Kick-off memo: octocopter with camera gimbal for hire

A rental house that equips film crews and surveyors wants an octocopter with a camera gimbal. It goes out to a different pilot every week, comes back dusty and sometimes after a hard landing. We plan 200 a year.

What it must do:
- Lift 2.5 kg of payload. The gimbal itself takes cameras up to 1 kg.
- Carry the fleet's camcorder: 0.45 kg, 170 mm long with hood and battery, 98 mm across the hood, lens axis 47 mm above its base, 1/4-20 UNC tripod thread, HDMI output.
- Hover for at least 10 minutes with that camcorder.
- Stay controllable with one motor dead, at full payload.
- Aim from 10 degrees above the horizon to straight down, and keep the picture level while the aircraft banks 25 degrees. Both movements should reach 60 degrees a second.
- Keep the landing gear out of a 70 degree wide picture, looking level ahead.
- Send a live picture 500 m, in line of sight.

Limits:
- Under 5 kg ready to fly with the camcorder.
- No more than 1.4 m across the turning propellers, for the van door, and 450 mm high with aerials on, for the hire shelves.
- Survive a level landing at 1 m/s with the camcorder.
- Dry weather, dust, up to 35 °C.
- Propellers and landing gear get broken most. The hire counter must change either in 10 minutes with hand tools and no soldering.

Works cost should stay under 2,800 euros, without camera and handset.

We are a small aircraft and instrument maker. We have printing, moulding, turning, sheet work, forming, milling and board assembly in reach, and regular suppliers for castings, composites, bent tube, springs, gears, finishing and electronics.

**Design reasoning**

**1. What the rotors and the frame must carry**

I budget 3.6 kg for the parts with the camcorder, and about 0.25 kg for wiring. With 2.5 kg instead of the camcorder it weighs 5.9 kg, or 58 N: 7.2 N a rotor.

With the nose motor dead, lift, pitch and torque can still balance: the two side rotors give 10.5 N each, the front diagonals 10.1, the tail 8 and the rear diagonals 4.4. For gusts I allow 15 N on any one rotor. A level landing at 1 m/s puts an estimated 80 N on each of four feet.

**2. Eight arms in one flat ring**

The alternative is four arms with propellers above and below. At 1.4 m across these could be 555 mm propellers, but the lower ones would sweep to within 145 mm of the hub's axis. A leg that slopes outward from its arm would cross them, and each broken blade would cost more.

Eight 305 mm propellers on a 455 mm radius leave 43 mm between tips (348 − 305) and measure 1,215 mm overall. Larger ones would fit the door, but longer arms bend more, and the hover time doesn't need them.

**3. Motors with thrust in hand**

Ideal hover power is T^1.5/√(2ρA), with 0.073 m² a disc. At an assumed 55 % overall efficiency, 4.7 N a rotor takes 24 A in all at 14.8 V. Two packs of 3.3 Ah, used to 80 %, give 6.6 × 0.8 / 24 = 13 minutes. A rotor at 15 N draws 17 A, so motors and controllers are rated for 20 A.

Each motor is an outrunner: a bought 28 x 14 mm stator on a turned aluminium base, two 684 bearings, and fourteen magnets in a steel ring. The propeller sits on a separate screwed adapter, so a bent stud doesn't cost a rotor.

**4. Arms of plain aluminium tube**

Carbon tube is lighter but costs more. Round tube of the same size has 58 mm³ of section modulus against 98, and only friction would keep the legs from turning on it. I take square 6061-T6 tube, 10 x 10 x 1.

The weakest section is at the outer hub bolt, 66 mm out, where the holes leave 72 mm³. A foot 264.5 mm out yields it at 240 × 72.4 / 198.5 = 87 N, so the estimated 80 N comes within a tenth of it and isn't shown to pass. Thrust of 15 N gives 15 × 389 / 72.4 = 81 MPa. The motor leads run inside and leave by a round hole, since a side load on a foot twists the tube there.

**5. A hub of two identical plates**

Two 2 mm plates clamp the tubes from above and below. Carbon laminate would be stiffer. The cost aim decides for phenolic laminate, here and in the gimbal.

**6. Legs shorter than the camera's swing**

The legs hang under the four diagonal arms. Seen from the lens, looking ahead, their feet lie more than 50 degrees to each side. Each leg is a moulded lattice held by two clips, with one screw each.

The tilt axis stands 74.5 mm above the floor. The hood's lower edge swings on a radius of 89 mm or more, as the camera slides to balance, so it can't look down on the ground. Clearing it with 30 mm for grass needs legs at least 45 mm longer. That uses up the whole 450 mm and adds twist to the arms. The flight board must therefore hold the mount level below 2 m; level, the cradle clears by 14.5 mm at rest. With 80 N a foot, a landing springs through about 3.85 × 1² / 320 = 0.012 m, and the dampers give too, so clearance in a landing isn't shown.

**7. Roll above the camera, tilt through it**

A roll axis through the camera's centre needs little torque, but its carrier must reach round a 170 mm camcorder. I hang an arch from an axle 100 mm above the tilt axis.

- Roll: a 1 kg camera at 30 degrees asks 9.81 × 0.1 × 0.5 = 0.49 N m, and about 0.7 with cradle and arch. A standard servo bears 0.3 without end, so direct drive fails. An 18-tooth pinion on a fixed sector of a 58-tooth gear gives 0.3 × 3.22 × 0.95 = 0.92 N m, and 98 degrees/s unloaded. Two 684 bearings run on a 4 mm shoulder screw.
- Tilt: the camera slides 28 mm fore and aft until it balances. A second servo drives through a 16:24 toothed belt: 0.43 N m and 210 degrees/s unloaded. That holds 1 kg up to 0.43 / 9.81 = 44 mm off the axis, less the cradle's own share. Two 625 bearings carry the cradle.

Brushless gimbal motors would be smoother; standard servos serve the cost aim.

**8. Packs and gimbal on the same dampers**

The packs lie on a tray under the hub, and the gimbal hangs from that tray. Four silicone grommets carry both, so the packs' 600 g helps to steady the camera. A screw through each grommet holds the tray if the rubber tears.

**9. Boards, leads and picture**

A round distributor carries eight controllers with finned heat sinks. Flight, navigation and satellite boards stand above, all under a dome. Each pack has its own XT60 plug, and the flight board limits the motors to 100 A in all. Servo and video leads cross the moving joints in free loops.

The video link uses 1.2 GHz: over the same distance 5.8 GHz loses about 14 dB more with like aerials, and 2.4 GHz carries the control.

**Making**

- Hub, arch, cheeks, servo plate, web and trays: routed laminate, with inside corners that suit the cutter. No tooling.
- Arms: sawn tube, drilled and slotted in two set-ups.
- Legs (PA6-GF30), clips (PA6) and lead grommets (TPE): injection moulded. 800 legs and 1,600 clips a year carry the moulds. Legs and clips have 1 degree of draft, except in their small holes and where the clips grip the arm.
- Dome: ASA, vacuum formed over one raised tool, so its walls lean inward. Its brackets: printed from nylon powder.
- Motor bases, bells, adapters, posts, spacers, pins and pivot hub: turned. Flux rings: turned steel. Shafts: hardened and ground.
- Hanger and bearing blocks: milled. Cross bars: routed aluminium plate, tapped.
- Sector: hobbed acetal. Pinion: broached and hobbed brass. Tilt pulley: cut from toothed bar.
- Pads: laser cut foam and rubber.
- Boards: etched and assembled.
- Bought: stators, magnets, propellers, bearings, servos, belt, dampers, packs, radios, lights and fasteners.

**Assembly and service**

1. Build and balance the rotors, then close the motors: upper bearing, stator, rotor, lower bearing, shim, circlip.
2. Fit clips and grommets to the arms. Lay the arms and the dome's brackets on the lower hub plate over its screws, drop in the dampers' screws, add the top plate and nuts.
3. Add motors, legs, lights and radios.
4. Fit the power boards and solder the motor leads, then stack the control boards.
5. Build the arch round the cradle, hang it from the tray, and the tray from its posts.
6. Fit and balance the camera, then packs, dome, aerial and propellers.

A propeller comes off with one nut, a leg with two screws. The rear legs also have ties to cut.

**Check**

- Width 1.4 m: met, 1,215 mm. Height 450 mm: met, 405 mm.
- Under 5 kg: met by estimate, about 3.9 kg with wiring.
- Payload 2.5 kg and one motor dead: the thrusts balance on paper; to be flight-tested. Loads over the gimbal's 1 kg need a carrier of their own on the four tapped spacers under the tray, which is still to be designed.
- Hover 10 minutes: 13 worked out; to be tested.
- Camera 1 kg: the servos' torque suffices; the mount is to be load-tested.
- Aim: 20 degrees up to 90 down, in flight only. Looking straight down at full roll, the camcorder's battery passes the hanger by under 1 mm; to be tested. The hanger's square lower end must first be rounded to 6 mm about the axle, which leaves 3 mm. Looking 10 degrees up, a 70 degree wide picture also takes in the nose arm, its propeller and the tips of the two beside it. The buyer has yet to be asked about this and about aiming only in flight.
- Level picture at 25 degrees of bank: met, 30 degrees each way.
- 60 degrees/s: 98 and 210 unloaded; to be tested with 1 kg.
- Landing gear out of the picture: met, the feet lie over 50 degrees to each side and the picture ends at 35.
- Landing at 1 m/s: to be tested. The margin is 80 N against 87, and a landing on one foot first can bend an arm. Before release the foot load and the legs' strength must be worked out, the tube's wall thickened to suit, and the legs lengthened if the cradle would touch.
- Picture at 500 m: to be tested. Permission for 1.2 GHz must be checked in each country.
- Dust and 35 °C: to be tested. The gimbal joints have no seals and need sealed bearings, and the controllers need a heat run at 20 A.
- Ten-minute repairs: to be timed. Changing a motor needs soldering, and changing an arm means opening the hub; both are bench jobs.
- Cost: not costed; parts, tooling and hours have to be priced against the 2,800 euros. Phenolic laminate, aluminium tube, standard servos and the formed dome serve it.

design.py (build123d, millimetres) builds the pieces and their assembly, and ends with product, the parts list, where each made piece names the folder of its shop programs. Its other words: bodies: what moves as one, the first standing still; joins: how the copies of a body hold; joints: a tree, each at 0 in the pose drawn; couples: gears, screws, belts and cables; order: each copy with the way it comes from, and how far; show: about six seconds of the product at work; carries: the load of its use; yearly: how many are made in a year; spec: the ratings, loads, sizes and flows of such a product; drives: what moves each axis; tools: tool points with their payload; balances: it walks, flies, swims or balances; harnesses: wires and cables with their ends, holds and runs, cut to length; tolerances: datums, sizes and fits that matter, by piece. Part 1 of 3:

FILE: design.py
"""Flat octocopter with a roll and tilt camera mount. The nose (red arm) points along +y."""

from functools import cache
from math import acos, asin, atan2, cos, degrees, hypot, pi, radians, sin, tan

from build123d import *


# Airframe. Heights count from the arms' axes, radii from the hub's axis.
ARM_HEIGHT = 268.5
ARM_COUNT = 8
ARM_STEP = 360 / ARM_COUNT
NOSE = 90
TUBE, TUBE_WALL = 10, 1
ARM_ROOT, ARM_TIP = 22, 474
MOTOR_RADIUS = 455
STACK_SQUARE = 45  # hole pattern of the control boards
INNER_BOLT, OUTER_BOLT = hypot(STACK_SQUARE, STACK_SQUARE) / 2, 66
M3_CLEAR, M25_CLEAR = 3.2, 2.7
ACCESS_HOLE = 6.2  # the motor screws go in through the tube's floor
LEAD_SLOT, LEAD_SLOT_WIDTH = 20, 7
LEAD_HOLE = 7  # round, as a leg twists the tube at its root
GROMMET_WALL, GROMMET_FLANGE, GROMMET_LIP = 0.7, 1, 0.45
LEAD_IN, LEAD_OUT = 424, 78  # the motor leads' slot in the tube's floor, and their hole in its side
PLATE = 2
HUB_RADIUS, HUB_BORE = 89, 34
WINDOW_IN, WINDOW_OUT, SPOKE, WINDOW_CORNER = 38, 62, 13, 4
HUB_TOP = TUBE / 2 + PLATE
WASHER_M3 = (M3_CLEAR, 7, 0.5)  # ISO 7089

# Legs, in the plane of their arm: (radius, height)
LEG_WIDTH, LEG_BAR, LEG_DRAFT, LEG_CORNER = 9.6, 2, 1, 0.9
LEG_INNER = ((112.5, -7), (261, -261.5))
LEG_OUTER = ((141, -7), (265, -261.5))
LEG_RUNGS = [(-9, -9), (-42, -22), (-56, -57), (-86, -69), (-99, -100), (-129, -116), (-140, -140), (-164, -156), (-182, -182), (-207, -203), (-225, -224)]
LEG_POCKET, LEG_WEB = ((-226, -225), (-255, -254)), 2.4  # cored for an even wall
LEG_CORE_AT, LEG_CORE_D = (113.4, -8.2), 2.2  # cores out the root of the inner chord
SADDLE, LUG_DEPTH = 3.6, 10
LUG_RELIEF = 0.15  # off each flank of a lug, so that the screw can draw the clip tight on the arm
FOOT_RADIUS, FOOT_LENGTH, FOOT_HEIGHT, FOOT_WALL = 264.5, 21.5, 9, 1.6
CLIP_RADII = (110, 151)
CLIP_LENGTH, CLIP_WALL, CLIP_ROOF, CLIP_SCREW = 7.5, 2, 3, -11
CLIP_GRIP = 0.1  # the clip is so much narrower than the tube

# Dome: a round rim, an eight-sided shoulder and a low pyramid
DOME_WALL = 0.9
DOME_RIM = [(93, 5.5), (91.6, 6.8), (91, 17)]  # radius, height
DOME_CAP = [(53.5, 77), (51, 79.5), (17, 96.5), (9, 99.2), (3, 100)]  # radius to the corners, height
DOME_CREASE = 0.15  # corner radius of each octagon, as a share of its size
DOME_SCREW_HEIGHT, DOME_SCREW_RADIUS = 11.5, 91.5
BRACKET_ANGLES = [side + way * ARM_STEP / 2 for side in (0, 180) for way in (-1, 1)]
BRACKET_WIDTH, BRACKET_IN, BRACKET_BOLT, BRACKET_STEP, BRACKET_TOP = 14, 75, 79, 83, 15.5
INSERT_D, INSERT_LENGTH, INSERT_RADIUS = 4, 4, 90

# Motor. Heights count from the top of the arm.
CAN_D = 35
BASE_FOOT_D, BASE_CONE, BASE_HEIGHT = 31, 4.5, 6.5
MOUNT_ALONG, MOUNT_ACROSS = 19, 25  # the usual M3 pattern of 35 mm outrunners
STATOR_SEAT_D, STATOR_BORE, STATOR_D, STATOR_Z, STATOR_STACK = 14, 12, 28, 10.5, 14
STATOR_TEETH, TOOTH_WIDTH, YOKE_D, SHOE, SLOT_GAP, COIL_WIDTH, COIL_END = 12, 2.2, 16, 1, 1.6, 4.2, 2.2
TUBE_TOP, CLIP_RECESS_D, CLIP_RECESS, SHOULDER_BORE = 26, 11, 2.6, 7.5
SMALL_BEARING = (4, 9, 4, 5.6)  # 684: bore, outside, width, inner ring
BEARING_HEIGHTS = (TUBE_TOP - SMALL_BEARING[2], CLIP_RECESS)
LEAD_ANGLE, LEAD_NOTCH, LEAD_START = 135, 7, 9
RING_Z, RING_TOP, RING_BORE = 7, 29.5, 32.6
MAGNET_COUNT, MAGNET_SLOT, MAGNET_HEIGHT, AIR_GAP = 14, 5, 15, 0.4
MAGNET_TOP = STATOR_Z + (STATOR_STACK + MAGNET_HEIGHT) / 2
SKIRT_Z, SKIRT_BORE = MAGNET_TOP - 2, 29.6  # the bell's slotted skirt keeps the magnets on pitch
BELL_UNDER, BELL_RIM, BELL_SHOULDER, BELL_TOP, NECK_D, BELL_BOSS_D = 27.5, 30.3, 35, 39, 20, 5.5
VENT_COUNT, VENT_D, VENT_RADIUS = 6, 4, 12.5
GRUB_D, GRUB_Z, GRUB_LENGTH = 2.5, 36.4, 8
SHAFT_D, SHAFT_Z, SHAFT_TOP, SHAFT_FLAT, FLAT_LENGTH = 4, 0.4, 40.5, 0.4, 4
GROOVE_D, GROOVE_WIDTH, CIRCLIP = 3.8, 0.5, 0.4  # DIN 471 for a 4 mm shaft
SHIM_D, SHIM = 5.5, 0.5
ADAPTER_FLANGE, ADAPTER_BOLT_RADIUS, ADAPTER_BOLTS, PILOT_D, PILOT_DEPTH = 3, 6.6, 3, 4.05, SHAFT_TOP - BELL_TOP
SINK_D, ADAPTER_THREAD, ADAPTER_DRILL = 5.6, 4, 5.5  # ISO 10642 M2.5
SINK_UNDER = 0.2  # countersunk heads lie so far under a face that something else bears on
STUD_D, STUD_SEAT, STUD_TOP = 5, 4.5, 59.5
PRESS, SLIP, LEAD = 0.02, 0.05, 0.3  # interference, play of a slip or glued fit, lead-in chamfer
BEARING_PRESS = 0.01  # a bearing's seat is so much under its outer ring
SMALL_SEAT = SMALL_BEARING[1] - BEARING_PRESS
PROP_Z = BELL_TOP + ADAPTER_FLANGE
PROP_PITCH, PROP_HUB_D, PROP_HUB, PROP_BORE = 114, 15, 5, 5.1
BLADE = [(5, 10, 4.2), (18, 15, 3), (36, 25, 2.2), (60, 31, 1.9), (90, 28, 1.5), (120, 21, 1.2), (142, 13, 0.9), (152.5, 5, 0.6)]  # radius, chord, thickness
BLADE_ROOT_TWIST = 0.7  # degrees a millimetre, until the true pitch takes over
PROP_ANGLES = [92, 26, 57, 29, 44, 62, 45, 94]

# Boards under the dome
BOARD, DISTRIBUTOR_BOARD = 1.6, 2
HUB_SPACER, CONTROLLER_SPACER, LONG_SPACER, SHORT_SPACER, SPACER_FLATS, SPACER_STUD = 12, 16, 20, 15, 5.5, 8
DISTRIBUTOR_RADIUS, BOARD_SIDE, BOARD_CORNER = 55, 52, 3
CONTROLLER_IN, CONTROLLER_OUT, CONTROLLER_WIDTH, CONTROLLER_CORNER = 35.5, 83, 28, 1.5
HEADER_RADIUS, HEADER_PITCH, HEADER_ROWS, HEADER_HEIGHT, HEADER_PIN, HEADER_HOLE = 39, 2.54, 10, 2.5, 0.64, 1
PHASE_RADIUS, PHASE_PITCH, PHASE_HOLE, BATTERY_PADS, BATTERY_HOLE = 72.5, 5.4, 1.4, (14, 9), 3.5
HIGH_X, LOW_X, LANE, FET_Y, FET_SIZE = 55.6, 63.4, 8.7, 0.5, (6.8, 5.3, 1)  # a bridge's two rows of three transistors, SON 5 x 6 with its lands
COOLER_RADIUS, COOLER_SIZE = 60, (16, CONTROLLER_WIDTH, 15)  # the heat sink on them ends below the flight board's plugs
COOLER_BASE, COOLER_FINS, COOLER_FIN, COOLER_PAD = 2, 6, 1.2, 1.2
PATCH_SIDE, PATCH_HEIGHT, PATCH_FEED, PATCH_PIN, FEED_HOLE = 25, 4, (0, 2), (0.8, 2.4), 1
DISTRIBUTOR_Z = HUB_TOP + HUB_SPACER
CONTROLLER_Z = DISTRIBUTOR_Z + DISTRIBUTOR_BOARD + HEADER_HEIGHT
FLIGHT_Z = DISTRIBUTOR_Z + DISTRIBUTOR_BOARD + LONG_SPACER
NAVIGATION_Z = FLIGHT_Z + BOARD + SHORT_SPACER
SATELLITE_Z = NAVIGATION_Z + BOARD + SHORT_SPACER

# Battery tray
POST_X, POST_Y, POST_D, POST_LENGTH = 69, 48, 6, 57
POST_FLATS = (5, 6)  # for a spanner: across, long
DAMPER_D, DAMPER_CUSHION, DAMPER_NECK = 9, 4, 6  # a grommet in the lower hub plate, with a cushion on each side
SLEEVE_D, SLEEVE_FLANGE, SLEEVE_LENGTH = 4, 1, DAMPER_CUSHION + PLATE / 2  # two sleeves meet inside each damper
DAMPER_Z, DAMPER_HALF = PLATE / 2 - HUB_TOP, SLEEVE_LENGTH + SLEEVE_FLANGE
THREAD_DEPTH, DRILL_DEPTH = 7.5, 10  # blind M3 holes
TRAY_TOP = DAMPER_Z - DAMPER_HALF - POST_LENGTH
TRAY_PLATE = 3
TRAY_WIDTH, TRAY_LENGTH, TRAY_ARM, TRAY_ARM_ROOT, TRAY_CORNER = 46, 140, 12, (15, 30), 4
TRAY_WINDOW, TRAY_WINDOW_Y = (24, 16), 54
BATTERY_SIZE, BATTERY_EDGE, BATTERY_PAD = (TRAY_WIDTH / 2, 152, 42), 3, 2  # two packs lie side by side
BALANCE_LEAD, BALANCE_PLUG = ((5.5, BATTERY_SIZE[1] / 2, 5), (24.5, 96, -19)), (5.7, 14.8, 8)  # JST XH, five ways
TRAY_SINK = 6.7  # ISO 10642 M3: no screw head stands up under the pack
STRAP_Y, STRAP_WIDTH, STRAP = 57, 16, 1

# Roll joint and arch. Places count from the roll axis: (x, height).
ROLL_Z = -94
MODULE, SECTOR_TEETH, PINION_TEETH, BACKLASH = 1, 58, 18, 0.08
GEAR_CENTRES, GEAR_ANGLE = MODULE * (SECTOR_TEETH + PINION_TEETH) / 2, -20
SECTOR_WIDTH, SECTOR_GAPS, SECTOR_TAB, SECTOR_BORE, SECTOR_PILOT, PINION_WIDTH = 6, 6.5, 15, 8, 4, 7
PINION_WASHER = (3.2, 9, 0.8)  # ISO 7093 M3, wide enough to bridge the spline
HANGER_RISE = TRAY_TOP - TRAY_PLATE - ROLL_Z
HANGER_THICK, HANGER_STEM, HANGER_FLANGE, HANGER_HOLES, HANGER_BOLT = 8, 12, (30, 5), 21, 14
SECTOR_Y = 28  # the gears lie ahead of the arch, clear of the tilting camera
ROLL_BLOCK, ROLL_BLOCK_HOLES, AXLE_HOLE = (32, 13, 5), 24, 7
ARCH_GAP, ARCH_HALF, ARCH_LEG, ARCH_BAR, ARCH_DROP = 28, 108, 15, 13, 121
ARCH_OUTER_CORNER, ARCH_INNER_CORNER = 33, 20
CUTTER_CORNER, MILL_CORNER = 1.2, 2.4  # inside corners of routed plates and of milled blocks
SHOULDER_DROP, SHOULDER_FRONT, SHOULDER_REAR, SHOULDER_BLEND = 27, 15, 30, 6
ARCH_SPACER_D = 5.5
ROLL_SEAT = ARCH_GAP / 2 - SMALL_BEARING[2]
AXLE_D, AXLE_LENGTH, AXLE_THREAD, AXLE_HEAD = 3.99, 35, 6, (6, 3, 2)  # shoulder screw 4 g6; its head: across, high, key
HANGER_BOSS, AXLE_PLAY = 1.5, 0.1  # the rear bearing lies between the boss and the axle's head, the front one floats
HANGER_REAR, AXLE_Y = HANGER_BOSS - ROLL_SEAT, -ARCH_GAP / 2 - AXLE_PLAY
HANGER_GAP = (HANGER_REAR + HANGER_THICK, AXLE_Y + AXLE_LENGTH)
HANGER_Y = (HANGER_REAR + HANGER_THICK / 2, SECTOR_Y - HANGER_THICK / 2)
ARCH_SCREW_X = 101
ARCH_SPACERS = [(-97, -19), (-60, 0), (80, -5), (99, -22)]
TAB, TAB_PLAY, TAB_SLOT = 8, 0.1, 9.6  # the slot's round ends leave the tab 0.15 each way

# Standard servo. Its shaft is the z axis; z = 0 is the underside of the ears.
SERVO_LENGTH, SERVO_WIDTH, SERVO_BELOW, SERVO_ABOVE, SERVO_OFFSET = 40.5, 20, 27, 10, 10
EAR_SPAN, EAR_WIDTH, EAR, EAR_HOLES = 54, 18, 2.5, (48, 10)  # the ears are drawn in one with their bushes
SERVO_BOSS_D, SERVO_BOSS, SERVO_COLLAR, SERVO_TIP = 13, 11, 11.5, 16
SPLINE_TEETH, SPLINE_D, SPLINE_ROOT = 25, 5.9, 5.4  # the usual 25-tooth servo spline
SERVO_PLAY, SERVO_THREAD, SERVO_LEAD = 0.5, 7, (-12.3, 0, -20)
GROMMET = 4
SERVO_CORNER, SERVO_SEAMS, SERVO_SEAM, CASE_SCREWS, CASE_SCREW_D = 1.5, (-23, -4), 0.3, (34, 13.5), 3.5

# Tilt joint and cradle. Places count from the tilt axis: x sideways, y along the lens, z up.
TILT_DROP, TILT_POSE = 100, 18
LARGE_BEARING = (5, 16, 5, 8.5)  # 625
LARGE_SEAT = LARGE_BEARING[1] - BEARING_PRESS
TILT_BLOCK_HEIGHT, TILT_BLOCK_THICK, TILT_BLOCK_HOLES, TILT_WINDOW, TILT_BLOCK_BORE = 42, 8, 30, (14, 8), 13
TILT_BLOCK_IN, TILT_BLOCK_OUT = ARCH_SCREW_X - TILT_BLOCK_THICK / 2, ARCH_SCREW_X + TILT_BLOCK_THICK / 2
BELT_CENTRES, BELT_PITCH, BELT_WIDTH, BELT_BACK, BELT_TOOTH, BELT_X = 60, 2.5, 6, 0.6, 0.7, 93  # T2.5 x 170
BELT_SETTING = 1.6  # the tilt servo slides so far in its plate to tension the belt
SMALL_PULLEY, LARGE_PULLEY = (16, 12.2), (24, 18.6)  # teeth, outside diameter
PULLEY_GROOVE = (1.75, 0.9, 0.9)  # T2.5: mouth, floor, depth
PIVOT_FLANGE_D, PIVOT_FLANGE, PIN_BORE = 17, 6, 5.05
PULLEY_FACE, PIVOT_BOSS_D, DOWEL_D, DOWEL_LENGTH, DOWEL_RADIUS = 8.5, 8, 2.5, 8, 6
SERVO_PLATE_X, SERVO_PLATE_SPAN, SERVO_PLATE_TABS = 104, (-22, -78.5), (-38, -62)
WEB_X, WEB_SPAN, WEB_TABS = 95.5, (-29, -78.5), (-38, -68)
CHEEK_X, CHEEK_HEAD, CHEEK_DROP, CHEEK_REAR, CHEEK_FRONT = 86, 14, 50, -44, -8
CHEEK_SLOTS, CHEEK_SLOT = [((-12, -13), (-27, -37)), ((-3, -14), (-14, -36))], 3.2
PIVOT_SPACER = TILT_BLOCK_OUT - LARGE_BEARING[2] - CHEEK_X - PLATE
PIN_D, PIN_HEAD_D, PIN_HEAD, PIN_JOURNAL, PIN_LENGTH, PIN_THREAD = 5, 8.4, 1.5, 18.6, 26, 4
PIN_SLOT = (1, 0.8)  # for a screwdriver: width, depth
BAR_Y, BAR_THICK, BAR_HEIGHT, BAR_END_Z, BAR_RAMP, BAR_BEND = (-35, -13), 6, 6.5, -45, (57, 72), 8
BAR_NOTCH = (32, 2.5)  # lets the camera screw's head slide past
CAMERA_BASE, CAMERA_PAD = -49, 1.5
CAMERA_TRAY, CAMERA_TRAY_Y, CAMERA_TRAY_HOLES, CAMERA_TRAY_CORNER = (108, 50), -24, 96, 6
CAMERA_SEAT, PAD_MARGIN = (72, 64), 3  # the tray's middle runs on under the tilt axis
CAMERA_SLOT, CAMERA_SLOT_WIDTH = (CAMERA_TRAY_Y, 4), 6.6  # the camera slides until it balances; the rear end keeps its pack off the hanger
CAMERA_X, TRIPOD_D, TRIPOD_PITCH, TRIPOD_DEPTH, TRIPOD_HEAD = -6, 6.35, 1.27, 6.5, (13, 2)  # 1/4-20 UNC
TRIPOD_SCREW = TRAY_PLATE + CAMERA_PAD + 4.5  # it stands 4.5 above the pad, ISO 1222
BAR_TOP = CAMERA_BASE - CAMERA_PAD - TRAY_PLATE

# Camcorder, in the cradle's frame. Rows: y, left, right, bottom, top, corner radius.
CAMERA_BODY = [(-73, -27, 14, CAMERA_BASE, 10, 5), (-64, -32, 18, CAMERA_BASE, 15, 9), (0, -32, 20, CAMERA_BASE, 19, 12), (28, -32, 20, CAMERA_BASE, 19, 12)]
CAMERA_GRIP = [(-72, 11, 28, -42, 10, 8), (-66, 6, 35, -47, 17, 13), (-50, 4, 39, -48, 21, 16),
               (-20, 4, 39, -48, 18, 16), (14, 4, 36, -47, 8, 15), (26, 4, 28, -43, 0, 11)]
CAMERA_FINDER = [(-86, -16, 10, 0, 21, 6), (-80, -18, 12, -2, 24, 8), (-48, -19, 12, 2, 26, 9), (-40, -21, 11, 2, 25, 10), (24, -23, 11, 2, 24, 10)]
LENS_Z, LENS_BARREL = -2, [(0, 8), (22, 8), (25, 22), (33, 30), (35, 40), (35, 47), (33, 48), (33, 54), (0, 54)]  # radius, y
HOOD, HOOD_SPAN = (98, 88, 20), (64, 76)
EYEPIECE, EYEPIECE_AT = (11, 9), (-3, 10)
SEAM, COVER_SEAMS, LENS_RINGS = 0.6, (-38, -20, 16), (42, 45)  # heights of the seams along body, grip and finder
CAMERA_CONTROLS = [((20, -72, -6), (5, 3, 14)), ((24, -44, 20), (6, 16, 4)),  # record key, zoom lever
                   ((-5, -4, 24), (14, 22, 2)), ((38, -56, -10), (6, 8, 15))]  # shoe cover, socket
HAND_STRAP, HAND_STRAP_Z, HAND_STRAP_WIDTH = [(33, -62), (50, -20), (28, 22)], -40, 16
CAMERA_BATTERY = (31, 18, 45)
SCREEN, SCREEN_HINGE, SCREEN_ANGLE = (8, 88, 54), (-32, 15, -14), 33
CONVERTER_SIZE, CONVERTER_X = (27, 34, 7), 71.5

# Lights, radios and video link
STRIP_START, STRIP_LENGTH, STRIP_WIDTH, STRIP_THICK, STRIP_LAMPS = 110, 300, 9, 1, 18
TRANSMITTER_SIZE, TRANSMITTER_RADIUS, TRANSMITTER_Z = (26, 13, 46), 131, -22
AERIAL_OFFSET, AERIAL_HUB, LOBE_RADIUS, LOBE_RISE, LOBE_WIRE = 4.5, 58, 67, 54, 0.9
AERIAL_PLUG, AERIAL_STALK = 23, 44
SMA_D, SMA_PITCH, SMA_LENGTH = 6.35, 0.706, 6  # SMA, 1/4-36 UNS
RECEIVER_SIZE, RECEIVER_AT = (18, 26, 33), (-35, -61)
TELEMETRY_SIZE, TELEMETRY_Z = (30, 15, 6), -70
BUZZER_SIZE, BUZZER_Z = (14, 14, 9), -104
PHONO_D, PHONO_Z, PHONO_PLUG, PHONO_SOCKET = 11, -146, 32, 28
INLINE_Z, SPARE_PLUG_Z, SPARE_LEAD_D, SPARE_LEAD_BEND = -104, -189, 3.4, 12
TIE_WIDTH, TIE = 2.5, 0.9

UP = (Align.CENTER, Align.CENTER, Align.MIN)
DOWN = (Align.CENTER, Align.CENTER, Align.MAX)
CUT = Mode.SUBTRACT


def polar(radius, angle):
    return radius * cos(radians(angle)), radius * sin(radians(angle))


def on_chord(chord, height):
    """The point of a leg's chord at a height."""
    (r0, z0), (r1, z1) = chord
    return r0 + (r1 - r0) * (height - z0) / (z1 - z0), height


def section(points):
    """The half section of a round piece, from (radius, z) corners."""
    with BuildSketch(Plane.XZ) as half:
        Polygon(*points, align=None)
    return half.sketch


def blind_thread(d, core, thread, drilled):
    """A blind tapped hole from z = 0 downward, with its drill's point."""
    with BuildPart() as hole:
        revolve(section([(0, 0), (d / 2, 0), (d / 2, -thread), (core / 2, -thread), (core / 2, -drilled), (0, -drilled - 0.3 * core)]), Axis.Z)
    return hole.part


def gear_outline(teeth):
    """Involute teeth of 20 degrees, one of them on +x."""
    pitch = MODULE * teeth / 2
    base, root, tip = pitch * cos(radians(20)), pitch - 1.25 * MODULE, pitch + MODULE
    start = max(base, root)

    def half_angle(radius):
        roll = acos(base / radius)
        return degrees((pi * MODULE / 2 - BACKLASH) / (2 * pitch) + tan(radians(20)) - radians(20) - tan(roll) + roll)

    with BuildSketch() as gear:
        with BuildLine():
            for k in range(teeth):
                middle, step = 360 * k / teeth, 360 / teeth
                for side in (-1, 1):
                    ThreePointArc(*[polar(r, middle + side * half_angle(r)) for r in (start, (start + tip) / 2, tip)])
                    if start > root:
                        Line(*[polar(r, middle + side * half_angle(start)) for r in (root, start)])
                CenterArc((0, 0), tip, middle - half_angle(tip), 2 * half_angle(tip))
                CenterArc((0, 0), root, middle + half_angle(start), step - 2 * half_angle(start))
        make_face()
    return gear.sketch


def spline_corners():
    return [polar((SPLINE_ROOT if k % 2 else SPLINE_D) / 2, 180 * k / SPLINE_TEETH) for k in range(2 * SPLINE_TEETH)]


def pulley_corners(teeth, outside):
    mouth, floor, depth = PULLEY_GROOVE
    top, low = outside / 2, outside / 2 - depth
    groove = [(top, -mouth), (low, -floor), (low, floor), (top, mouth)]
    return [polar(r, 360 * k / teeth + degrees(asin(w / 2 / r))) for k in range(teeth) for r, w in groove]


# Airframe

def make_arm():
    with BuildPart() as arm:
        with BuildSketch(Plane.YZ.offset(ARM_ROOT)):
            Rectangle(TUBE, TUBE)
            Rectangle(TUBE - 2 * TUBE_WALL, TUBE - 2 * TUBE_WALL, mode=CUT)
        extrude(amount=ARM_TIP - ARM_ROOT)
        motor_screws = [(MOTOR_RADIUS + way * MOUNT_ALONG / 2, 0) for way in (-1, 1)]
        with Locations((INNER_BOLT, 0), (OUTER_BOLT, 0), *motor_screws):
            Hole(M3_CLEAR / 2)
        with BuildSketch():
            with Locations(*motor_screws):
                Circle(ACCESS_HOLE / 2)
            with Locations((LEAD_IN, 0)):
                SlotOverall(LEAD_SLOT, LEAD_SLOT_WIDTH)
        extrude(amount=-TUBE, mode=CUT)
        with BuildSketch(Plane.XZ), Locations((LEAD_OUT, 0)):
            Circle(LEAD_HOLE / 2)
        extrude(amount=-TUBE, mode=CUT)
    return arm.part


def make_grommet(opening):
    """Lines an opening of the arm; x points out of the tube, whose face is x = 0."""
    inner = -TUBE_WALL - GROMMET_WALL
    layers = [(0, GROMMET_WALL, GROMMET_FLANGE, Mode.ADD), (-TUBE_WALL, TUBE_WALL, 0, Mode.ADD),
              (inner, GROMMET_WALL, GROMMET_LIP, Mode.ADD), (inner, GROMMET_WALL - inner, -GROMMET_WALL, CUT)]
    with BuildPart() as grommet:
        for start, thick, grow, mode in layers:
            with BuildSketch(Plane.YZ.offset(start)):
                add(opening)
                if grow:
                    offset(amount=grow)
            extrude(amount=thick, mode=mode)
    return grommet.part


def make_lead_grommet():
    return make_grommet(SlotOverall(LEAD_SLOT, LEAD_SLOT_WIDTH))


def make_root_grommet():
    return make_grommet(Circle(LEAD_HOLE / 2))


def make_hub_plate():
    with BuildSketch() as windows:
        Circle(WINDOW_OUT)
        Circle(WINDOW_IN, mode=CUT)
        with PolarLocations(HUB_RADIUS / 2, ARM_COUNT):
            Rectangle(HUB_RADIUS, SPOKE, mode=CUT)
        fillet(windows.vertices(), WINDOW_CORNER)
    with BuildPart() as plate:
        with BuildSketch():
            Circle(HUB_RADIUS)
            Circle(HUB_BORE / 2, mode=CUT)
            add(windows.sketch, mode=CUT)
            for angle in BRACKET_ANGLES:
                with PolarLocations(BRACKET_STEP - TAB_PLAY, 1, angle):
                    RectangleRounded(BRACKET_WIDTH, BRACKET_WIDTH + 3, 1.5, align=(Align.MIN, Align.CENTER), mode=CUT)
        extrude(amount=PLATE)
        for radius in (INNER_BOLT, OUTER_BOLT):
            with PolarLocations(radius, ARM_COUNT):
                Hole(M3_CLEAR / 2)
        with GridLocations(2 * POST_X, 2 * POST_Y, 2, 2):
            Hole(DAMPER_NECK / 2)
        with PolarLocations(BRACKET_BOLT, ARM_COUNT, ARM_STEP / 2):
            Hole(M3_CLEAR / 2)
    return plate.part


def leg_bay(upper, lower):
    """The opening between two rungs, each given by its heights on the inner and the outer chord."""
    with BuildSketch() as bay:
        Polygon(on_chord(LEG_INNER, upper[0]), on_chord(LEG_INNER, lower[0]), on_chord(LEG_OUTER, lower[1]), on_chord(LEG_OUTER, upper[1]), align=None)
        offset(amount=-LEG_BAR / 2, kind=Kind.INTERSECTION)
        fillet(bay.vertices(), LEG_CORNER)
    return bay.sketch


def make_leg():
    """Lies flat: x runs along the arm, y is the height. The mould parts at z = 0."""
    half, foot_centre = LEG_WIDTH / 2, (FOOT_RADIUS, FOOT_HEIGHT / 2 - ARM_HEIGHT)
    lean, edge = half * tan(radians(LEG_DRAFT)), 0.57 * LEG_BAR
    with BuildPart() as leg:
        with BuildSketch():
            Polygon(*[(r - edge, z) for r, z in LEG_INNER], *[(r + edge, z) for r, z in LEG_OUTER[::-1]], align=None)
            with Locations((sum(CLIP_RADII) / 2, -TUBE / 2 - SADDLE / 2)):
                Rectangle(CLIP_RADII[1] - CLIP_RADII[0] + CLIP_LENGTH, SADDLE)
            with Locations(*[(r, -TUBE / 2 - LUG_DEPTH / 2) for r in CLIP_RADII]):
                Rectangle(CLIP_LENGTH, LUG_DEPTH)
        extrude(amount=half)
        draft(leg.faces().filter_by(Plane.XY, reverse=True), Plane.XY, LEG_DRAFT)
        for upper, lower in zip(LEG_RUNGS, LEG_RUNGS[1:]):
            extrude(Plane.XY.offset(half) * leg_bay(upper, lower), amount=-half, taper=LEG_DRAFT, mode=CUT)
        extrude(Plane.XY.offset(half) * leg_bay(*LEG_POCKET), amount=LEG_WEB / 2 - half, taper=LEG_DRAFT, mode=CUT)
        for wall, way, mode in ((0, -1, Mode.ADD), (FOOT_WALL, 1, CUT)):
            for z, grow in ((0, 0), (half, way * lean)):
                with BuildSketch(Plane.XY.offset(z)), Locations(foot_centre):
                    Ellipse(FOOT_LENGTH / 2 - wall + grow, FOOT_HEIGHT / 2 - wall + grow)
            loft(mode=mode)
        with Locations(*[(r, CLIP_SCREW) for r in CLIP_RADII]):
            Hole(M25_CLEAR / 2)
        with Locations(*[(r, -TUBE / 2 - LUG_DEPTH / 2, half) for r in CLIP_RADII]):
            Box(CLIP_LENGTH + 1, LUG_DEPTH + 1, LUG_RELIEF, align=DOWN, mode=CUT)
        with Locations(LEG_CORE_AT):
            Hole(LEG_CORE_D / 2)
        mirror(about=Plane.XY)
    return leg.part


def make_leg_clip():
    """Straddles the arm; its screw passes through the leg's lug and draws the cheeks onto the tube. z runs along the arm."""
    low = -TUBE / 2 - LUG_DEPTH
    with BuildPart() as clip:
        with BuildSketch() as outline:
            with Locations((0, low)):
                Rectangle(TUBE + 2 * CLIP_WALL, LUG_DEPTH + TUBE + CLIP_ROOF, align=(Align.CENTER, Align.MIN))
                fillet(outline.vertices().group_by(Axis.Y)[-1], CLIP_ROOF)
                Rectangle(LEG_WIDTH + TAB_PLAY, LUG_DEPTH, align=(Align.CENTER, Align.MIN), mode=CUT)
        extrude(amount=CLIP_LENGTH / 2, taper=LEG_DRAFT)
        mirror(about=Plane.XY)
        Box(TUBE - CLIP_GRIP, TUBE, CLIP_LENGTH, mode=CUT)  # the faces that grip have no draft
        with Locations(Plane.YZ), Locations((CLIP_SCREW, 0)):
            Hole(M25_CLEAR / 2)
    return clip.part


def dome_octagon(radius, height):
    with BuildSketch(Plane.XY.offset(height)) as octagon:
        corners = RegularPolygon(radius, ARM_COUNT).vertices()
        fillet(corners, DOME_CREASE * radius)
    return octagon.sketch


@cache
def dome_body(inset):
    """The dome as a solid, lying inset under its outer skin."""
    rim = [(r - inset, z) for r, z in DOME_RIM]
    (top_radius, top), low = rim[-1], rim[0][1]
    crease = DOME_CREASE * ARM_STEP
    with BuildSketch(Plane.XY.offset(top)) as circle:
        with BuildLine():
            for k in range(ARM_COUNT):
                CenterArc((0, 0), top_radius, k * ARM_STEP - crease / 2, crease)
                CenterArc((0, 0), top_radius, k * ARM_STEP + crease / 2, ARM_STEP - crease)
        make_face()
    shoulder, *cap = DOME_CAP
    levels = [(shoulder[0] - 0.85 * inset, shoulder[1] - 0.6 * inset), *[(r - 0.45 * inset, z - 0.95 * inset) for r, z in cap]]
    with BuildPart() as body:
        loft([circle.sketch, *[dome_octagon(*level) for level in levels]], ruled=True)
        revolve(section([(0, low), *rim, (0, top)]), Axis.Z)
    return body.part


def make_dome():
    with BuildPart() as dome:
        add(dome_body(0))
        add(dome_body(DOME_WALL), mode=CUT)
        for angle in BRACKET_ANGLES:
            with Locations(Rot(0, 0, angle) * Pos(DOME_SCREW_RADIUS, 0, DOME_SCREW_HEIGHT)):
                Cylinder(M3_CLEAR / 2, 6 * DOME_WALL, rotation=(0, 90, 0), mode=CUT)
    return dome.part


def make_dome_bracket():
    (r0, z0), (r1, z1) = DOME_RIM[1:]
    seat = [(r0 - DOME_WALL + (r1 - r0) * (z - z0) / (z1 - z0), z) for z in (z0, BRACKET_TOP)]
    with BuildPart() as bracket:
        revolve(section([(BRACKET_IN, -TUBE / 2), (HUB_RADIUS, -TUBE / 2), *seat, (BRACKET_IN, BRACKET_TOP)]), Axis.Z)
        with Locations((HUB_RADIUS, 0)):
            Box(HUB_RADIUS, BRACKET_WIDTH, 3 * BRACKET_TOP, mode=Mode.INTERSECT)
        with Locations((0, 0, TUBE / 2)):
            Box(2 * BRACKET_STEP, BRACKET_WIDTH, BRACKET_TOP, align=UP, mode=CUT)
        with Locations((BRACKET_BOLT, 0)):
            Hole(M3_CLEAR / 2)
        with Locations(Plane.YZ.offset(HUB_RADIUS)), Locations((0, DOME_SCREW_HEIGHT)):
            Hole(INSERT_D / 2)
    return bracket.part


# Motor

def base_outside():
    tube = (STATOR_BORE - SLIP) / 2
    return [(BASE_FOOT_D / 2, 0), (CAN_D / 2, BASE_CONE), (CAN_D / 2, BASE_HEIGHT), (STATOR_SEAT_D / 2, BASE_HEIGHT),
            (STATOR_SEAT_D / 2, STATOR_Z), (tube, STATOR_Z), (tube, TUBE_TOP - LEAD), (tube - LEAD, TUBE_TOP)]


def upper_seat():
    """From the top of the tube down to the shoulder between the bearings."""
    seat, floor = SMALL_SEAT / 2, BEARING_HEIGHTS[0]
    return [(seat + LEAD, TUBE_TOP), (seat, TUBE_TOP - LEAD), (seat, floor), (SHOULDER_BORE / 2, floor)]


def lower_seat():
    """From the foot up to that shoulder, which takes the thrust."""
    seat, floor = SMALL_SEAT / 2, CLIP_RECESS + SMALL_BEARING[2]
    return [(CLIP_RECESS_D / 2, 0), (CLIP_RECESS_D / 2, CLIP_RECESS - LEAD), (seat + LEAD, CLIP_RECESS - LEAD), (seat, CLIP_RECESS),
            (seat, floor), (SHOULDER_BORE / 2, floor)]


def mount_holes():
    return [(MOUNT_ALONG / 2, 0), (0, MOUNT_ACROSS / 2), (-MOUNT_ALONG / 2, 0), (0, -MOUNT_ACROSS / 2)]


def make_motor_base():
    with BuildPart() as base:
        revolve(section(base_outside() + upper_seat() + lower_seat()[::-1]), Axis.Z)
        with Locations(*mount_holes()):
            Hole(1.5)
        with BuildSketch(), PolarLocations(LEAD_START + CAN_D / 2, 1, LEAD_ANGLE):
            SlotOverall(CAN_D, LEAD_NOTCH)
        extrude(amount=BASE_HEIGHT, mode=CUT)
    return base.part


def bell_spigot():
    spigot = RING_BORE / 2 + PRESS
    return [(spigot - LEAD, SKIRT_Z), (spigot, SKIRT_Z + LEAD), (spigot, RING_TOP), (CAN_D / 2, RING_TOP)]


def bell_crown():
    return [(CAN_D / 2, BELL_RIM), (NECK_D / 2, BELL_SHOULDER), (NECK_D / 2, BELL_TOP)]


def adapter_holes():
    return [polar(ADAPTER_BOLT_RADIUS, (k + 0.5) * 360 / ADAPTER_BOLTS) for k in range(ADAPTER_BOLTS)]


def vent_holes():
    return [polar(VENT_RADIUS, (k + 0.5) * 360 / VENT_COUNT) for k in range(VENT_COUNT)]


def make_motor_bell():
    """Pressed on its shaft; the grub screw is a second lock."""
    bore = (SHAFT_D - PRESS) / 2
    inside = [(bore, BELL_TOP), (bore, TUBE_TOP + LEAD), (bore + LEAD, TUBE_TOP), (BELL_BOSS_D / 2, TUBE_TOP), (BELL_BOSS_D / 2, BELL_UNDER),
              (SKIRT_BORE / 2, BELL_UNDER), (SKIRT_BORE / 2, SKIRT_Z)]
    with BuildPart() as bell:
        revolve(section(inside + bell_spigot() + bell_crown()), Axis.Z)
        with BuildSketch(Plane.XY.offset(MAGNET_TOP)), PolarLocations(SKIRT_BORE / 2, MAGNET_COUNT):
            Rectangle(MAGNET_SLOT, MAGNET_SLOT)
        extrude(amount=SKIRT_Z - MAGNET_TOP, mode=CUT)
        with Locations(Plane.XY.offset(BELL_TOP)):
            with Locations(*vent_holes()):
                Hole(VENT_D / 2)
            with Locations(*adapter_holes()):
                add(blind_thread(2.5, 2.05, ADAPTER_THREAD, ADAPTER_DRILL), mode=CUT)
        with BuildSketch(Plane.YZ), Locations((0, GRUB_Z)):
            Circle(GRUB_D / 2)
        extrude(amount=NECK_D / 2, mode=CUT)
    return bell.part


def make_flux_ring():
    with BuildPart() as ring:
        Cylinder(CAN_D / 2, RING_TOP - RING_Z, align=UP)
        Hole(RING_BORE / 2)
    return ring.part


def make_motor_shaft():
    with BuildPart() as shaft:
        with Locations((0, 0, SHAFT_Z)):
            Cylinder(SHAFT_D / 2, SHAFT_TOP - SHAFT_Z, align=UP)
        chamfer(shaft.edges().filter_by(GeomType.CIRCLE), LEAD)
        with BuildSketch(Plane.XY.offset(CLIP_RECESS - SHIM)):
            Circle(SHAFT_D)
            Circle(GROOVE_D / 2, mode=CUT)
        extrude(amount=-GROOVE_WIDTH, mode=CUT)
        with Locations((SHAFT_D / 2, 0, GRUB_Z)):
            Box(2 * SHAFT_FLAT, SHAFT_D, FLAT_LENGTH, mode=CUT)
    return shaft.part


def adapter_outside():
    top = STUD_TOP - BELL_TOP
    return [(NECK_D / 2, 0), (NECK_D / 2, ADAPTER_FLANGE), (STUD_D / 2, ADAPTER_FLANGE), (STUD_D / 2, top - 2 * LEAD), (STUD_D / 2 - 2 * LEAD, top)]


def make_propeller_adapter():
    with BuildPart() as adapter:
        revolve(section([(0, 0), *adapter_outside(), (0, STUD_TOP - BELL_TOP)]), Axis.Z)
        Cylinder(PILOT_D / 2, PILOT_DEPTH, align=UP, mode=CUT)
        with Locations(Plane.XY.offset(ADAPTER_FLANGE)), Locations(*adapter_holes()):
            CounterSinkHole(M25_CLEAR / 2, SINK_D / 2 + SINK_UNDER, counter_sink_angle=90)
    return adapter.part


# Boards, drawn bare

def header_pins():
    return [(HEADER_RADIUS + (column - 0.5) * HEADER_PITCH, ((HEADER_ROWS - 1) / 2 - row) * HEADER_PITCH) for row in range(HEADER_ROWS) for column in (0, 1)]


def make_distributor():
    with BuildPart() as board:
        with BuildSketch():
            Circle(DISTRIBUTOR_RADIUS)
            with GridLocations(STACK_SQUARE, STACK_SQUARE, 2, 2):
                Circle(M3_CLEAR / 2, mode=CUT)
            with PolarLocations(0, ARM_COUNT, ARM_STEP / 2), Locations(*header_pins()):
                Circle(HEADER_HOLE / 2, mode=CUT)
            with GridLocations(*BATTERY_PADS, 2, 2):
                Circle(BATTERY_HOLE / 2, mode=CUT)
        extrude(amount=DISTRIBUTOR_BOARD)
    return board.part


def make_motor_controller():
    """Its origin is the hub's axis. The header carries its inner end, a spacer its outer end."""
    with BuildPart() as board:
        with BuildSketch() as outline:
            with Locations((CONTROLLER_IN, 0)):
                Rectangle(CONTROLLER_OUT, CONTROLLER_WIDTH, align=(Align.MIN, Align.CENTER))
            Circle(CONTROLLER_OUT, mode=Mode.INTERSECT)
            fillet([v for v in outline.vertices() if abs(v.Y) > 1], CONTROLLER_CORNER)
            with Locations((BRACKET_BOLT, 0)):
                Circle(M3_CLEAR / 2, mode=CUT)
            with Locations(*header_pins()):
                Circle(HEADER_HOLE / 2, mode=CUT)
            with Locations((PHASE_RADIUS, 0)), GridLocations(0, PHASE_PITCH, 1, 3):
                Circle(PHASE_HOLE / 2, mode=CUT)
        extrude(amount=BOARD)
    return board.part


def make_stack_board():
    """The flight, navigation and satellite boards share one outline."""
    with BuildPart() as board:
        with BuildSketch():
            RectangleRounded(BOARD_SIDE, BOARD_SIDE, BOARD_CORNER)
        extrude(amount=BOARD)
        with GridLocations(STACK_SQUARE, STACK_SQUARE, 2, 2):
            Hole(M3_CLEAR / 2)
    return board.part


def make_satellite_board():
    with BuildPart() as board:
        add(make_stack_board())
        with Locations(PATCH_FEED):
            Hole(FEED_HOLE / 2)
    return board.part


# Battery tray and roll joint

def make_pillar(diameter, length):
    """Tray post and arch spacer: round bar with an M3 hole in each end."""
    with BuildPart() as pillar:
        Cylinder(diameter / 2, length, align=UP)
        chamfer(pillar.edges().filter_by(GeomType.CIRCLE), LEAD)
        with Locations(Pos(0, 0, length), Rot(180, 0, 0)):
            add(blind_thread(3, 2.5, THREAD_DEPTH, DRILL_DEPTH), mode=CUT)
    return pillar.part


def make_tray_post():
    across, length = POST_FLATS
    with BuildPart() as post:
        add(make_pillar(POST_D, POST_LENGTH))
        with Locations((0, 0, POST_LENGTH)), GridLocations(0, across + POST_D, 1, 2):
            Box(POST_D, POST_D, length, align=DOWN, mode=CUT)
    return post.part


def hanger_screws():
    return [(side * HANGER_HOLES / 2, y) for y in HANGER_Y for side in (1, -1)]


def make_battery_tray():
    root_x, root_y = TRAY_ARM_ROOT
    with BuildPart() as tray:
        with BuildSketch() as outline:
            RectangleRounded(TRAY_WIDTH, TRAY_LENGTH, TRAY_CORNER)
            for x in (-1, 1):
                for y in (-1, 1):
                    SlotCenterPoint((x * (root_x + POST_X) / 2, y * (root_y + POST_Y) / 2), (x * POST_X, y * POST_Y), TRAY_ARM)
            fillet([v for v in outline.vertices() if abs(v.X) < POST_X / 2 and abs(v.Y) < POST_Y], TRAY_CORNER)
            with GridLocations(0, 2 * TRAY_WINDOW_Y, 1, 2):
                RectangleRounded(*TRAY_WINDOW, TRAY_CORNER, mode=CUT)
        extrude(amount=TRAY_PLATE)
        with GridLocations(2 * POST_X, 2 * POST_Y, 2, 2):
            Hole(M3_CLEAR / 2)
        with Locations(Plane.XY.offset(TRAY_PLATE)), Locations(*hanger_screws()):
            CounterSinkHole(M3_CLEAR / 2, TRAY_SINK / 2, counter_sink_angle=90)
    return tray.part


def make_battery_pad():
    with BuildPart() as pad:
        with BuildSketch():
            RectangleRounded(TRAY_WIDTH, TRAY_LENGTH, TRAY_CORNER)
        extrude(amount=BATTERY_PAD)
    return pad.part


def make_hanger():
    """A fork that straddles the front arch plate. Its origin is on the roll axis, which runs along y."""
    width, depth = HANGER_FLANGE
    pilot, tip = (SECTOR_BORE - SLIP) / 2, SECTOR_Y + SECTOR_PILOT
    with BuildPart() as hanger:
        with Locations((0, (HANGER_REAR + SECTOR_Y) / 2, HANGER_RISE)):
            Box(width, SECTOR_Y - HANGER_REAR, depth, align=DOWN)
        for rear, front in ((HANGER_REAR, HANGER_GAP[0]), (HANGER_GAP[1], SECTOR_Y)):
            with Locations((0, (rear + front) / 2, HANGER_RISE)):
                Box(HANGER_STEM, front - rear, HANGER_RISE + HANGER_STEM / 2, align=DOWN)
        with BuildSketch():
            Polygon((0, -ROLL_SEAT), (SHIM_D / 2, -ROLL_SEAT), (SHIM_D / 2, HANGER_REAR), (0, HANGER_REAR), align=None)
            Polygon((0, SECTOR_Y), (pilot, SECTOR_Y), (pilot, tip - LEAD), (pilot - LEAD, tip), (0, tip), align=None)
        revolve(axis=Axis.Y)
        with BuildSketch():
            Polygon((0, -ROLL_SEAT), (SHAFT_D / 2 + LEAD, -ROLL_SEAT), (SHAFT_D / 2, LEAD - ROLL_SEAT), (SHAFT_D / 2, HANGER_GAP[0]),
                    (1.5, HANGER_GAP[1]), (1.5, tip), (0, tip), align=None)
        revolve(axis=Axis.Y, mode=CUT)
        with BuildSketch(Plane.XZ.offset(-SECTOR_Y)), Locations((0, HANGER_BOLT)):
            Circle(1.5)
        extrude(amount=HANGER_THICK, mode=CUT)
        with Locations(*hanger_screws()):
            Hole(1.5)
    return hanger.part


def sector_blank():
    """The sector before its teeth are cut; +x points at the pinion."""
    tip, half = MODULE * (SECTOR_TEETH / 2 + 1), SECTOR_GAPS * 360 / SECTOR_TEETH
    with BuildPart() as blank:
        with BuildSketch() as outline:
            with BuildLine():
                CenterArc((0, 0), tip, -half, 2 * half)
                Polyline(polar(tip, half), (0, 0), polar(tip, -half))
            make_face()
            SlotCenterPoint(polar(HANGER_BOLT / 2, 90 - GEAR_ANGLE), (0, 0), SECTOR_TAB)
            fillet([v for v in outline.vertices() if 0 < v.X < tip / 2 and abs(abs(v.Y) - v.X * tan(radians(half))) < 0.01], MILL_CORNER)
        extrude(amount=SECTOR_WIDTH)
        Hole(SECTOR_BORE / 2)
        with PolarLocations(HANGER_BOLT, 1, 90 - GEAR_ANGLE):
            Hole(M3_CLEAR / 2)
    return blank.part


def make_roll_sector():
    with BuildPart() as sector:
        add(sector_blank())
        extrude(gear_outline(SECTOR_TEETH), amount=SECTOR_WIDTH, mode=Mode.INTERSECT)
    return sector.part


def make_roll_pinion():
    with BuildPart() as pinion:
        with BuildSketch():
            add(gear_outline(PINION_TEETH))
            Polygon(*spline_corners(), align=None, mode=CUT)
        extrude(amount=PINION_WIDTH)
    return pinion.part


def make_roll_block():
    """Its bearing stops on a shoulder, and the arch plate closes the seat."""
    length, height, thick = ROLL_BLOCK
    with BuildPart() as block:
        with BuildSketch():
            RectangleRounded(length, height, 4)
        extrude(amount=thick)
        with Locations((0, 0, thick)):
            CounterBoreHole(SHOULDER_BORE / 2, SMALL_SEAT / 2, SMALL_BEARING[2])
        chamfer(block.faces().sort_by(Axis.Z)[-1].inner_wires()[0].edges(), LEAD)
        with GridLocations(ROLL_BLOCK_HOLES, 0, 2, 1):
            Hole(1.5)
    return block.part

def arch_screws():
    """Where screws pass through each arch plate: roll block, spacers, tilt blocks."""
    return ([(way * ROLL_BLOCK_HOLES / 2, 0) for way in (-1, 1)] + ARCH_SPACERS
            + [(side * ARCH_SCREW_X, way * TILT_BLOCK_HOLES / 2 - TILT_DROP) for side in (-1, 1) for way in (-1, 1)])


def arch_outline(shoulder):
    """An arch plate whose deep right shoulder, which carries the roll servo, begins at x = shoulder."""
    top, inner = ARCH_BAR / 2, ARCH_HALF - ARCH_LEG
    corners = [(-ARCH_HALF, top, ARCH_OUTER_CORNER), (-ARCH_HALF, -ARCH_DROP, 1), (-inner, -ARCH_DROP, 1), (-inner, -top, ARCH_INNER_CORNER),
               (shoulder, -top, 3), (shoulder, -SHOULDER_DROP, SHOULDER_BLEND), (inner, -SHOULDER_DROP, SHOULDER_BLEND), (inner, -ARCH_DROP, 1),
               (ARCH_HALF, -ARCH_DROP, 1), (ARCH_HALF, top, ARCH_OUTER_CORNER)]
    tabs = [(-SERVO_PLATE_X - PLATE / 2, z) for z in SERVO_PLATE_TABS] + [(WEB_X + PLATE / 2, z) for z in WEB_TABS]
    with BuildSketch() as arch:
        Polygon(*[(x, z) for x, z, _ in corners], align=None)
        for x, z, radius in corners:
            fillet(arch.vertices().sort_by_distance((x, z, 0))[0], radius)
        Circle(AXLE_HOLE / 2, mode=CUT)
        with Locations(*arch_screws()):
            Circle(M3_CLEAR / 2, mode=CUT)
        with Locations(*tabs):
            SlotOverall(TAB_SLOT, PLATE + 2 * TAB_PLAY, rotation=90, mode=CUT)
    return arch.sketch


def servo_screws():
    return [(SERVO_OFFSET + x * EAR_HOLES[0] / 2, y * EAR_HOLES[1] / 2) for x in (-1, 1) for y in (-1, 1)]


def servo_cutout(slide=0):
    """For a servo that slides, the screw holes are slots that run into the opening."""
    with BuildSketch() as cutout:
        with Locations((SERVO_OFFSET, 0)):
            RectangleRounded(SERVO_LENGTH + SERVO_PLAY + slide, SERVO_WIDTH + SERVO_PLAY, CUTTER_CORNER)
        RectangleRounded(SERVO_PLAY + slide - 2 * SERVO_LEAD[0], GROMMET + SERVO_PLAY, CUTTER_CORNER)
        if slide:
            with Locations((SERVO_OFFSET, 0)), GridLocations(0, EAR_HOLES[1], 1, 2):
                SlotCenterToCenter(EAR_HOLES[0] + slide, M25_CLEAR)
        else:
            with Locations(*servo_screws()):
                Circle(M25_CLEAR / 2)
    return cutout.sketch


def make_front_arch():
    with BuildPart() as arch:
        with BuildSketch():
            add(arch_outline(SHOULDER_FRONT))
            with Locations(polar(GEAR_CENTRES, GEAR_ANGLE)):
                add(servo_cutout(), mode=CUT)
        extrude(amount=PLATE)
    return arch.part


def make_rear_arch():
    with BuildPart() as arch:
        extrude(arch_outline(SHOULDER_REAR), amount=PLATE)
    return arch.part


def tabbed_outline(span, tabs):
    """A plate that stands between the arches on four tabs, with the cutter's run-out beside each."""
    top, low = span
    with BuildSketch() as plate:
        with Locations((0, (top + low) / 2)):
            Rectangle(ARCH_GAP, top - low)
        with Locations(*[(0, z) for z in tabs]):
            Rectangle(ARCH_GAP + 2 * PLATE, TAB)
            with GridLocations(ARCH_GAP, TAB + 2 * CUTTER_CORNER, 2, 2):
                Circle(CUTTER_CORNER, mode=CUT)
    return plate.sketch


def make_servo_plate():
    with BuildPart() as plate:
        with BuildSketch():
            add(tabbed_outline(SERVO_PLATE_SPAN, SERVO_PLATE_TABS))
            with Locations(Pos(0, BELT_CENTRES - TILT_DROP) * Rot(0, 0, -90)):
                add(servo_cutout(BELT_SETTING), mode=CUT)
        extrude(amount=PLATE)
    return plate.part


def make_side_web():
    with BuildPart() as web:
        extrude(tabbed_outline(WEB_SPAN, WEB_TABS), amount=PLATE)
    return web.part


# Tilt joint and cradle

def make_tilt_block():
    with BuildPart() as block:
        with BuildSketch():
            Rectangle(ARCH_GAP, TILT_BLOCK_HEIGHT)
            with GridLocations(0, TILT_BLOCK_HOLES, 1, 2):
                RectangleRounded(*TILT_WINDOW, MILL_CORNER, mode=CUT)
        extrude(amount=TILT_BLOCK_THICK)
        with Locations((0, 0, TILT_BLOCK_THICK)):
            CounterBoreHole(TILT_BLOCK_BORE / 2, LARGE_SEAT / 2, LARGE_BEARING[2])
            Cone(LARGE_SEAT / 2, LARGE_SEAT / 2 + LEAD, LEAD, align=DOWN, mode=CUT)
        with Locations(Plane.YZ), Locations((0, TILT_BLOCK_THICK / 2)), GridLocations(TILT_BLOCK_HOLES, 0, 2, 1):
            Hole(1.5)
    return block.part


def pin_outside():
    """From the head's top to the tip; z = 0 bears on the bearing."""
    journal, thread = PIN_D / 2, PIN_THREAD / 2
    return [(PIN_HEAD_D / 2, PIN_HEAD), (PIN_HEAD_D / 2, 0), (journal, 0), (journal, LEAD - PIN_JOURNAL), (journal - LEAD, -PIN_JOURNAL),
            (thread, -PIN_JOURNAL), (thread, 2 * LEAD - PIN_LENGTH), (thread - 2 * LEAD, -PIN_LENGTH)]


def make_pivot_pin():
    with BuildPart() as pin:
        revolve(section([(0, PIN_HEAD), *pin_outside(), (0, -PIN_LENGTH)]), Axis.Z)
        with Locations((0, 0, PIN_HEAD)):
            Box(PIN_HEAD_D, *PIN_SLOT, align=DOWN, mode=CUT)
    return pin.part


def make_tilt_pulley():
    with BuildPart() as pulley:
        with BuildSketch():
            Polygon(*pulley_corners(*LARGE_PULLEY), align=None)
        extrude(amount=PULLEY_FACE)
        Cylinder(PIVOT_BOSS_D / 2, PIVOT_SPACER, align=UP)
        Hole(PIN_BORE / 2)
        with Locations((0, DOWEL_RADIUS)):
            Hole((DOWEL_D - PRESS) / 2)
    return pulley.part


def make_pivot_hub():
    with BuildPart() as hub:
        Cylinder(PIVOT_FLANGE_D / 2, PIVOT_FLANGE, align=UP)
        Cylinder(PIVOT_BOSS_D / 2, PIVOT_SPACER, align=UP)
        Hole(PIN_BORE / 2)
        with Locations((0, DOWEL_RADIUS)):
            Hole((DOWEL_D - PRESS) / 2)
    return hub.part


def make_cheek():
    def touch(x, side):
        """Where a line from a lower corner meets the round head."""
        reach = hypot(x, CHEEK_DROP)
        return polar(CHEEK_HEAD, degrees(asin(x / reach) + side * acos(CHEEK_HEAD / reach)) - 90)

    rear, front = touch(CHEEK_REAR, -1), touch(CHEEK_FRONT, 1)
    with BuildPart() as cheek:
        with BuildSketch():
            with BuildLine():
                Polyline(rear, (CHEEK_REAR, -CHEEK_DROP), (CHEEK_FRONT, -CHEEK_DROP), front)
                ThreePointArc(front, (0, CHEEK_HEAD), rear)
            make_face()
            for start, end in CHEEK_SLOTS:
                SlotCenterPoint((Vector(start) + Vector(end)) / 2, end, CHEEK_SLOT, mode=CUT)
        extrude(amount=PLATE)
        Hole(PIN_BORE / 2)
        with Locations((0, DOWEL_RADIUS)):
            Hole(DOWEL_D / 2)
        with Locations(*[(y, BAR_END_Z) for y in BAR_Y]):
            Hole(M3_CLEAR / 2)
    return cheek.part


def make_cross_bar():
    """Lies flat: y is the height under the tilt axis."""
    end_top = BAR_END_Z + BAR_HEIGHT / 2
    right = [(BAR_RAMP[0], BAR_TOP), (BAR_RAMP[1], end_top), (CHEEK_X, end_top)]
    upper = [(-x, y) for x, y in right[::-1]] + right
    with BuildPart() as bar:
        with BuildSketch() as outline:
            Polygon(*[(x, y - BAR_HEIGHT) for x, y in upper], *upper[::-1], align=None)
            fillet([v for v in outline.vertices() if abs(v.X) < CHEEK_X - 1], BAR_BEND)
            with Locations((0, BAR_TOP)):
                SlotOverall(BAR_NOTCH[0], 2 * BAR_NOTCH[1], mode=CUT)
        extrude(amount=BAR_THICK)
        with Locations(*[Pos(side * CHEEK_X, BAR_END_Z, BAR_THICK / 2) * Rot(0, side * 90, 0) for side in (-1, 1)]):
            add(blind_thread(3, 2.5, THREAD_DEPTH, DRILL_DEPTH), mode=CUT)
        with Locations(Plane.XZ), Locations((0, BAR_THICK / 2)), GridLocations(CAMERA_TRAY_HOLES, 0, 2, 1):
            Hole(1.5)
    return bar.part


def camera_seat(inset):
    """The middle of the camera tray; it begins at the tray's rear edge."""
    width, length = CAMERA_SEAT
    with BuildSketch() as seat, Locations((0, (length - CAMERA_TRAY[1]) / 2)):
        RectangleRounded(width - 2 * inset, length - 2 * inset, CAMERA_TRAY_CORNER - inset)
    return seat.sketch


def camera_slot():
    rear, front = CAMERA_SLOT
    with BuildSketch() as slot, Locations((CAMERA_X, (rear + front) / 2 - CAMERA_TRAY_Y)):
        SlotCenterToCenter(front - rear, CAMERA_SLOT_WIDTH, rotation=90)
    return slot.sketch


def make_camera_tray():
    with BuildPart() as tray:
        with BuildSketch() as outline:
            RectangleRounded(*CAMERA_TRAY, CAMERA_TRAY_CORNER)
            add(camera_seat(0))
            fillet([outline.vertices().sort_by_distance((side * CAMERA_SEAT[0] / 2, CAMERA_TRAY[1] / 2, 0))[0] for side in (-1, 1)], CAMERA_TRAY_CORNER)
            add(camera_slot(), mode=CUT)
        extrude(amount=TRAY_PLATE)
        with Locations(Plane.XY.offset(TRAY_PLATE)), GridLocations(CAMERA_TRAY_HOLES, BAR_Y[1] - BAR_Y[0], 2, 2):
            CounterSinkHole(M3_CLEAR / 2, TRAY_SINK / 2, counter_sink_angle=90)
    return tray.part


def make_camera_pad():
    with BuildPart() as pad:
        with BuildSketch():
            add(camera_seat(PAD_MARGIN))
            add(camera_slot(), mode=CUT)
        extrude(amount=CAMERA_PAD)
    return pad.part


# Standard parts

HEADS = {("button", 3): (5.7, 1.65, 2), ("button", 2.5): (4.7, 1.4, 1.5), ("cap", 3): (5.5, 3, 2.5),
         ("sunk", 2.5): (SINK_D, 1.55, 1.5), ("sunk", 3): (TRAY_SINK, 1.85, 2)}  # across, high, key
NUTS = {2.5: (5, 2, 2), 3: (5.5, 2.4, 4), 4: (7, 3.2, 5), 5: (8, 4.7, 6.2)}  # across flats, hexagon's height, whole height


def make_screw(kind, d, length):
    across, high, key = HEADS[kind, d]
    shank = [(0, -length), (0.38 * d, -length), (d / 2, 0.12 * d - length)]
    top = 0 if kind == "sunk" else high
    with BuildPart() as screw:
        with BuildSketch(Plane.XZ):
            with BuildLine():
                if kind == "button":
                    Polyline((0.22 * across, high), (0, high), *shank, (d / 2, 0), (across / 2, 0), (across / 2, 0.15 * high))
                    RadiusArc((0.22 * across, high), (across / 2, 0.15 * high), 0.55 * across)
                elif kind == "cap":
                    Polyline(*shank, (d / 2, 0), (across / 2, 0), (across / 2, 0.9 * high), (0.45 * across, high), (0, high), close=True)
                else:
                    Polyline(*shank, (d / 2, -high), (across / 2, 0), (0, 0), close=True)
            make_face()
        revolve(axis=Axis.Z)
        with BuildSketch(Plane.XY.offset(top)):
            RegularPolygon(key / 2, 6, major_radius=False)
        extrude(amount=-0.6 * high, mode=CUT)
    return screw.part


def make_grub_screw():
    with BuildPart() as screw:
        Cylinder(GRUB_D / 2, GRUB_LENGTH, align=DOWN)
        chamfer(screw.edges().sort_by(Axis.Z)[0], LEAD)
        with BuildSketch():
            RegularPolygon(0.65, 6, major_radius=False)
        extrude(amount=-3, mode=CUT)
    return screw.part


def make_shoulder_screw():
    across, high, key = AXLE_HEAD
    tip = -AXLE_LENGTH - AXLE_THREAD
    with BuildPart() as screw:
        revolve(section([(0, high), (across / 2 - LEAD, high), (across / 2, high - LEAD), (across / 2, 0), (AXLE_D / 2, 0), (AXLE_D / 2, -AXLE_LENGTH),
                         (1.5, -AXLE_LENGTH), (1.5, tip + LEAD), (1.5 - LEAD, tip), (0, tip)]), Axis.Z)
        with BuildSketch(Plane.XY.offset(high)):
            RegularPolygon(key / 2, 6, major_radius=False)
        extrude(amount=-0.6 * high, mode=CUT)
    return screw.part


def make_nut(d):
    flats, hexagon, height = NUTS[d]
    with BuildPart() as nut:
        with BuildSketch():
            RegularPolygon(flats / 2, 6, major_radius=False)
        extrude(amount=hexagon)
        if height > hexagon:
            with Locations((0, 0, hexagon)):
                Cone(0.47 * flats, 0.4 * flats, height - hexagon, align=UP)
        Hole(d / 2)
    return nut.part


def make_ring(bore, outside, height):
    """Washers, shims and bearing rings."""
    with BuildPart() as ring:
        Cylinder(outside / 2, height, align=UP)
        Hole(bore / 2)
    return ring.part


def make_bearing(bore, outside, width, inner):
    return make_ring(inner + 0.04, outside, width), make_ring(bore, inner, width)


def make_insert():
    with BuildPart() as insert:
        Cylinder(INSERT_D / 2, INSERT_LENGTH, align=DOWN)
        Hole(1.5)
    return insert.part


def make_dowel(d, length):
    with BuildPart() as dowel:
        Cylinder(d / 2, length, align=UP)
        chamfer(dowel.edges().filter_by(GeomType.CIRCLE), d / 10)
    return dowel.part


def make_circlip():
    with BuildPart() as clip:
        with BuildSketch():
            Circle(2.8)
            with Locations((2.8, 0)):
                RectangleRounded(2.4, 4.4, 0.9)
                Rectangle(4, 0.6, mode=CUT)
                with GridLocations(0, 2.5, 1, 2):
                    Circle(0.5, mode=CUT)
            Circle(GROOVE_D / 2, mode=CUT)
        extrude(amount=CIRCLIP)
    return clip.part
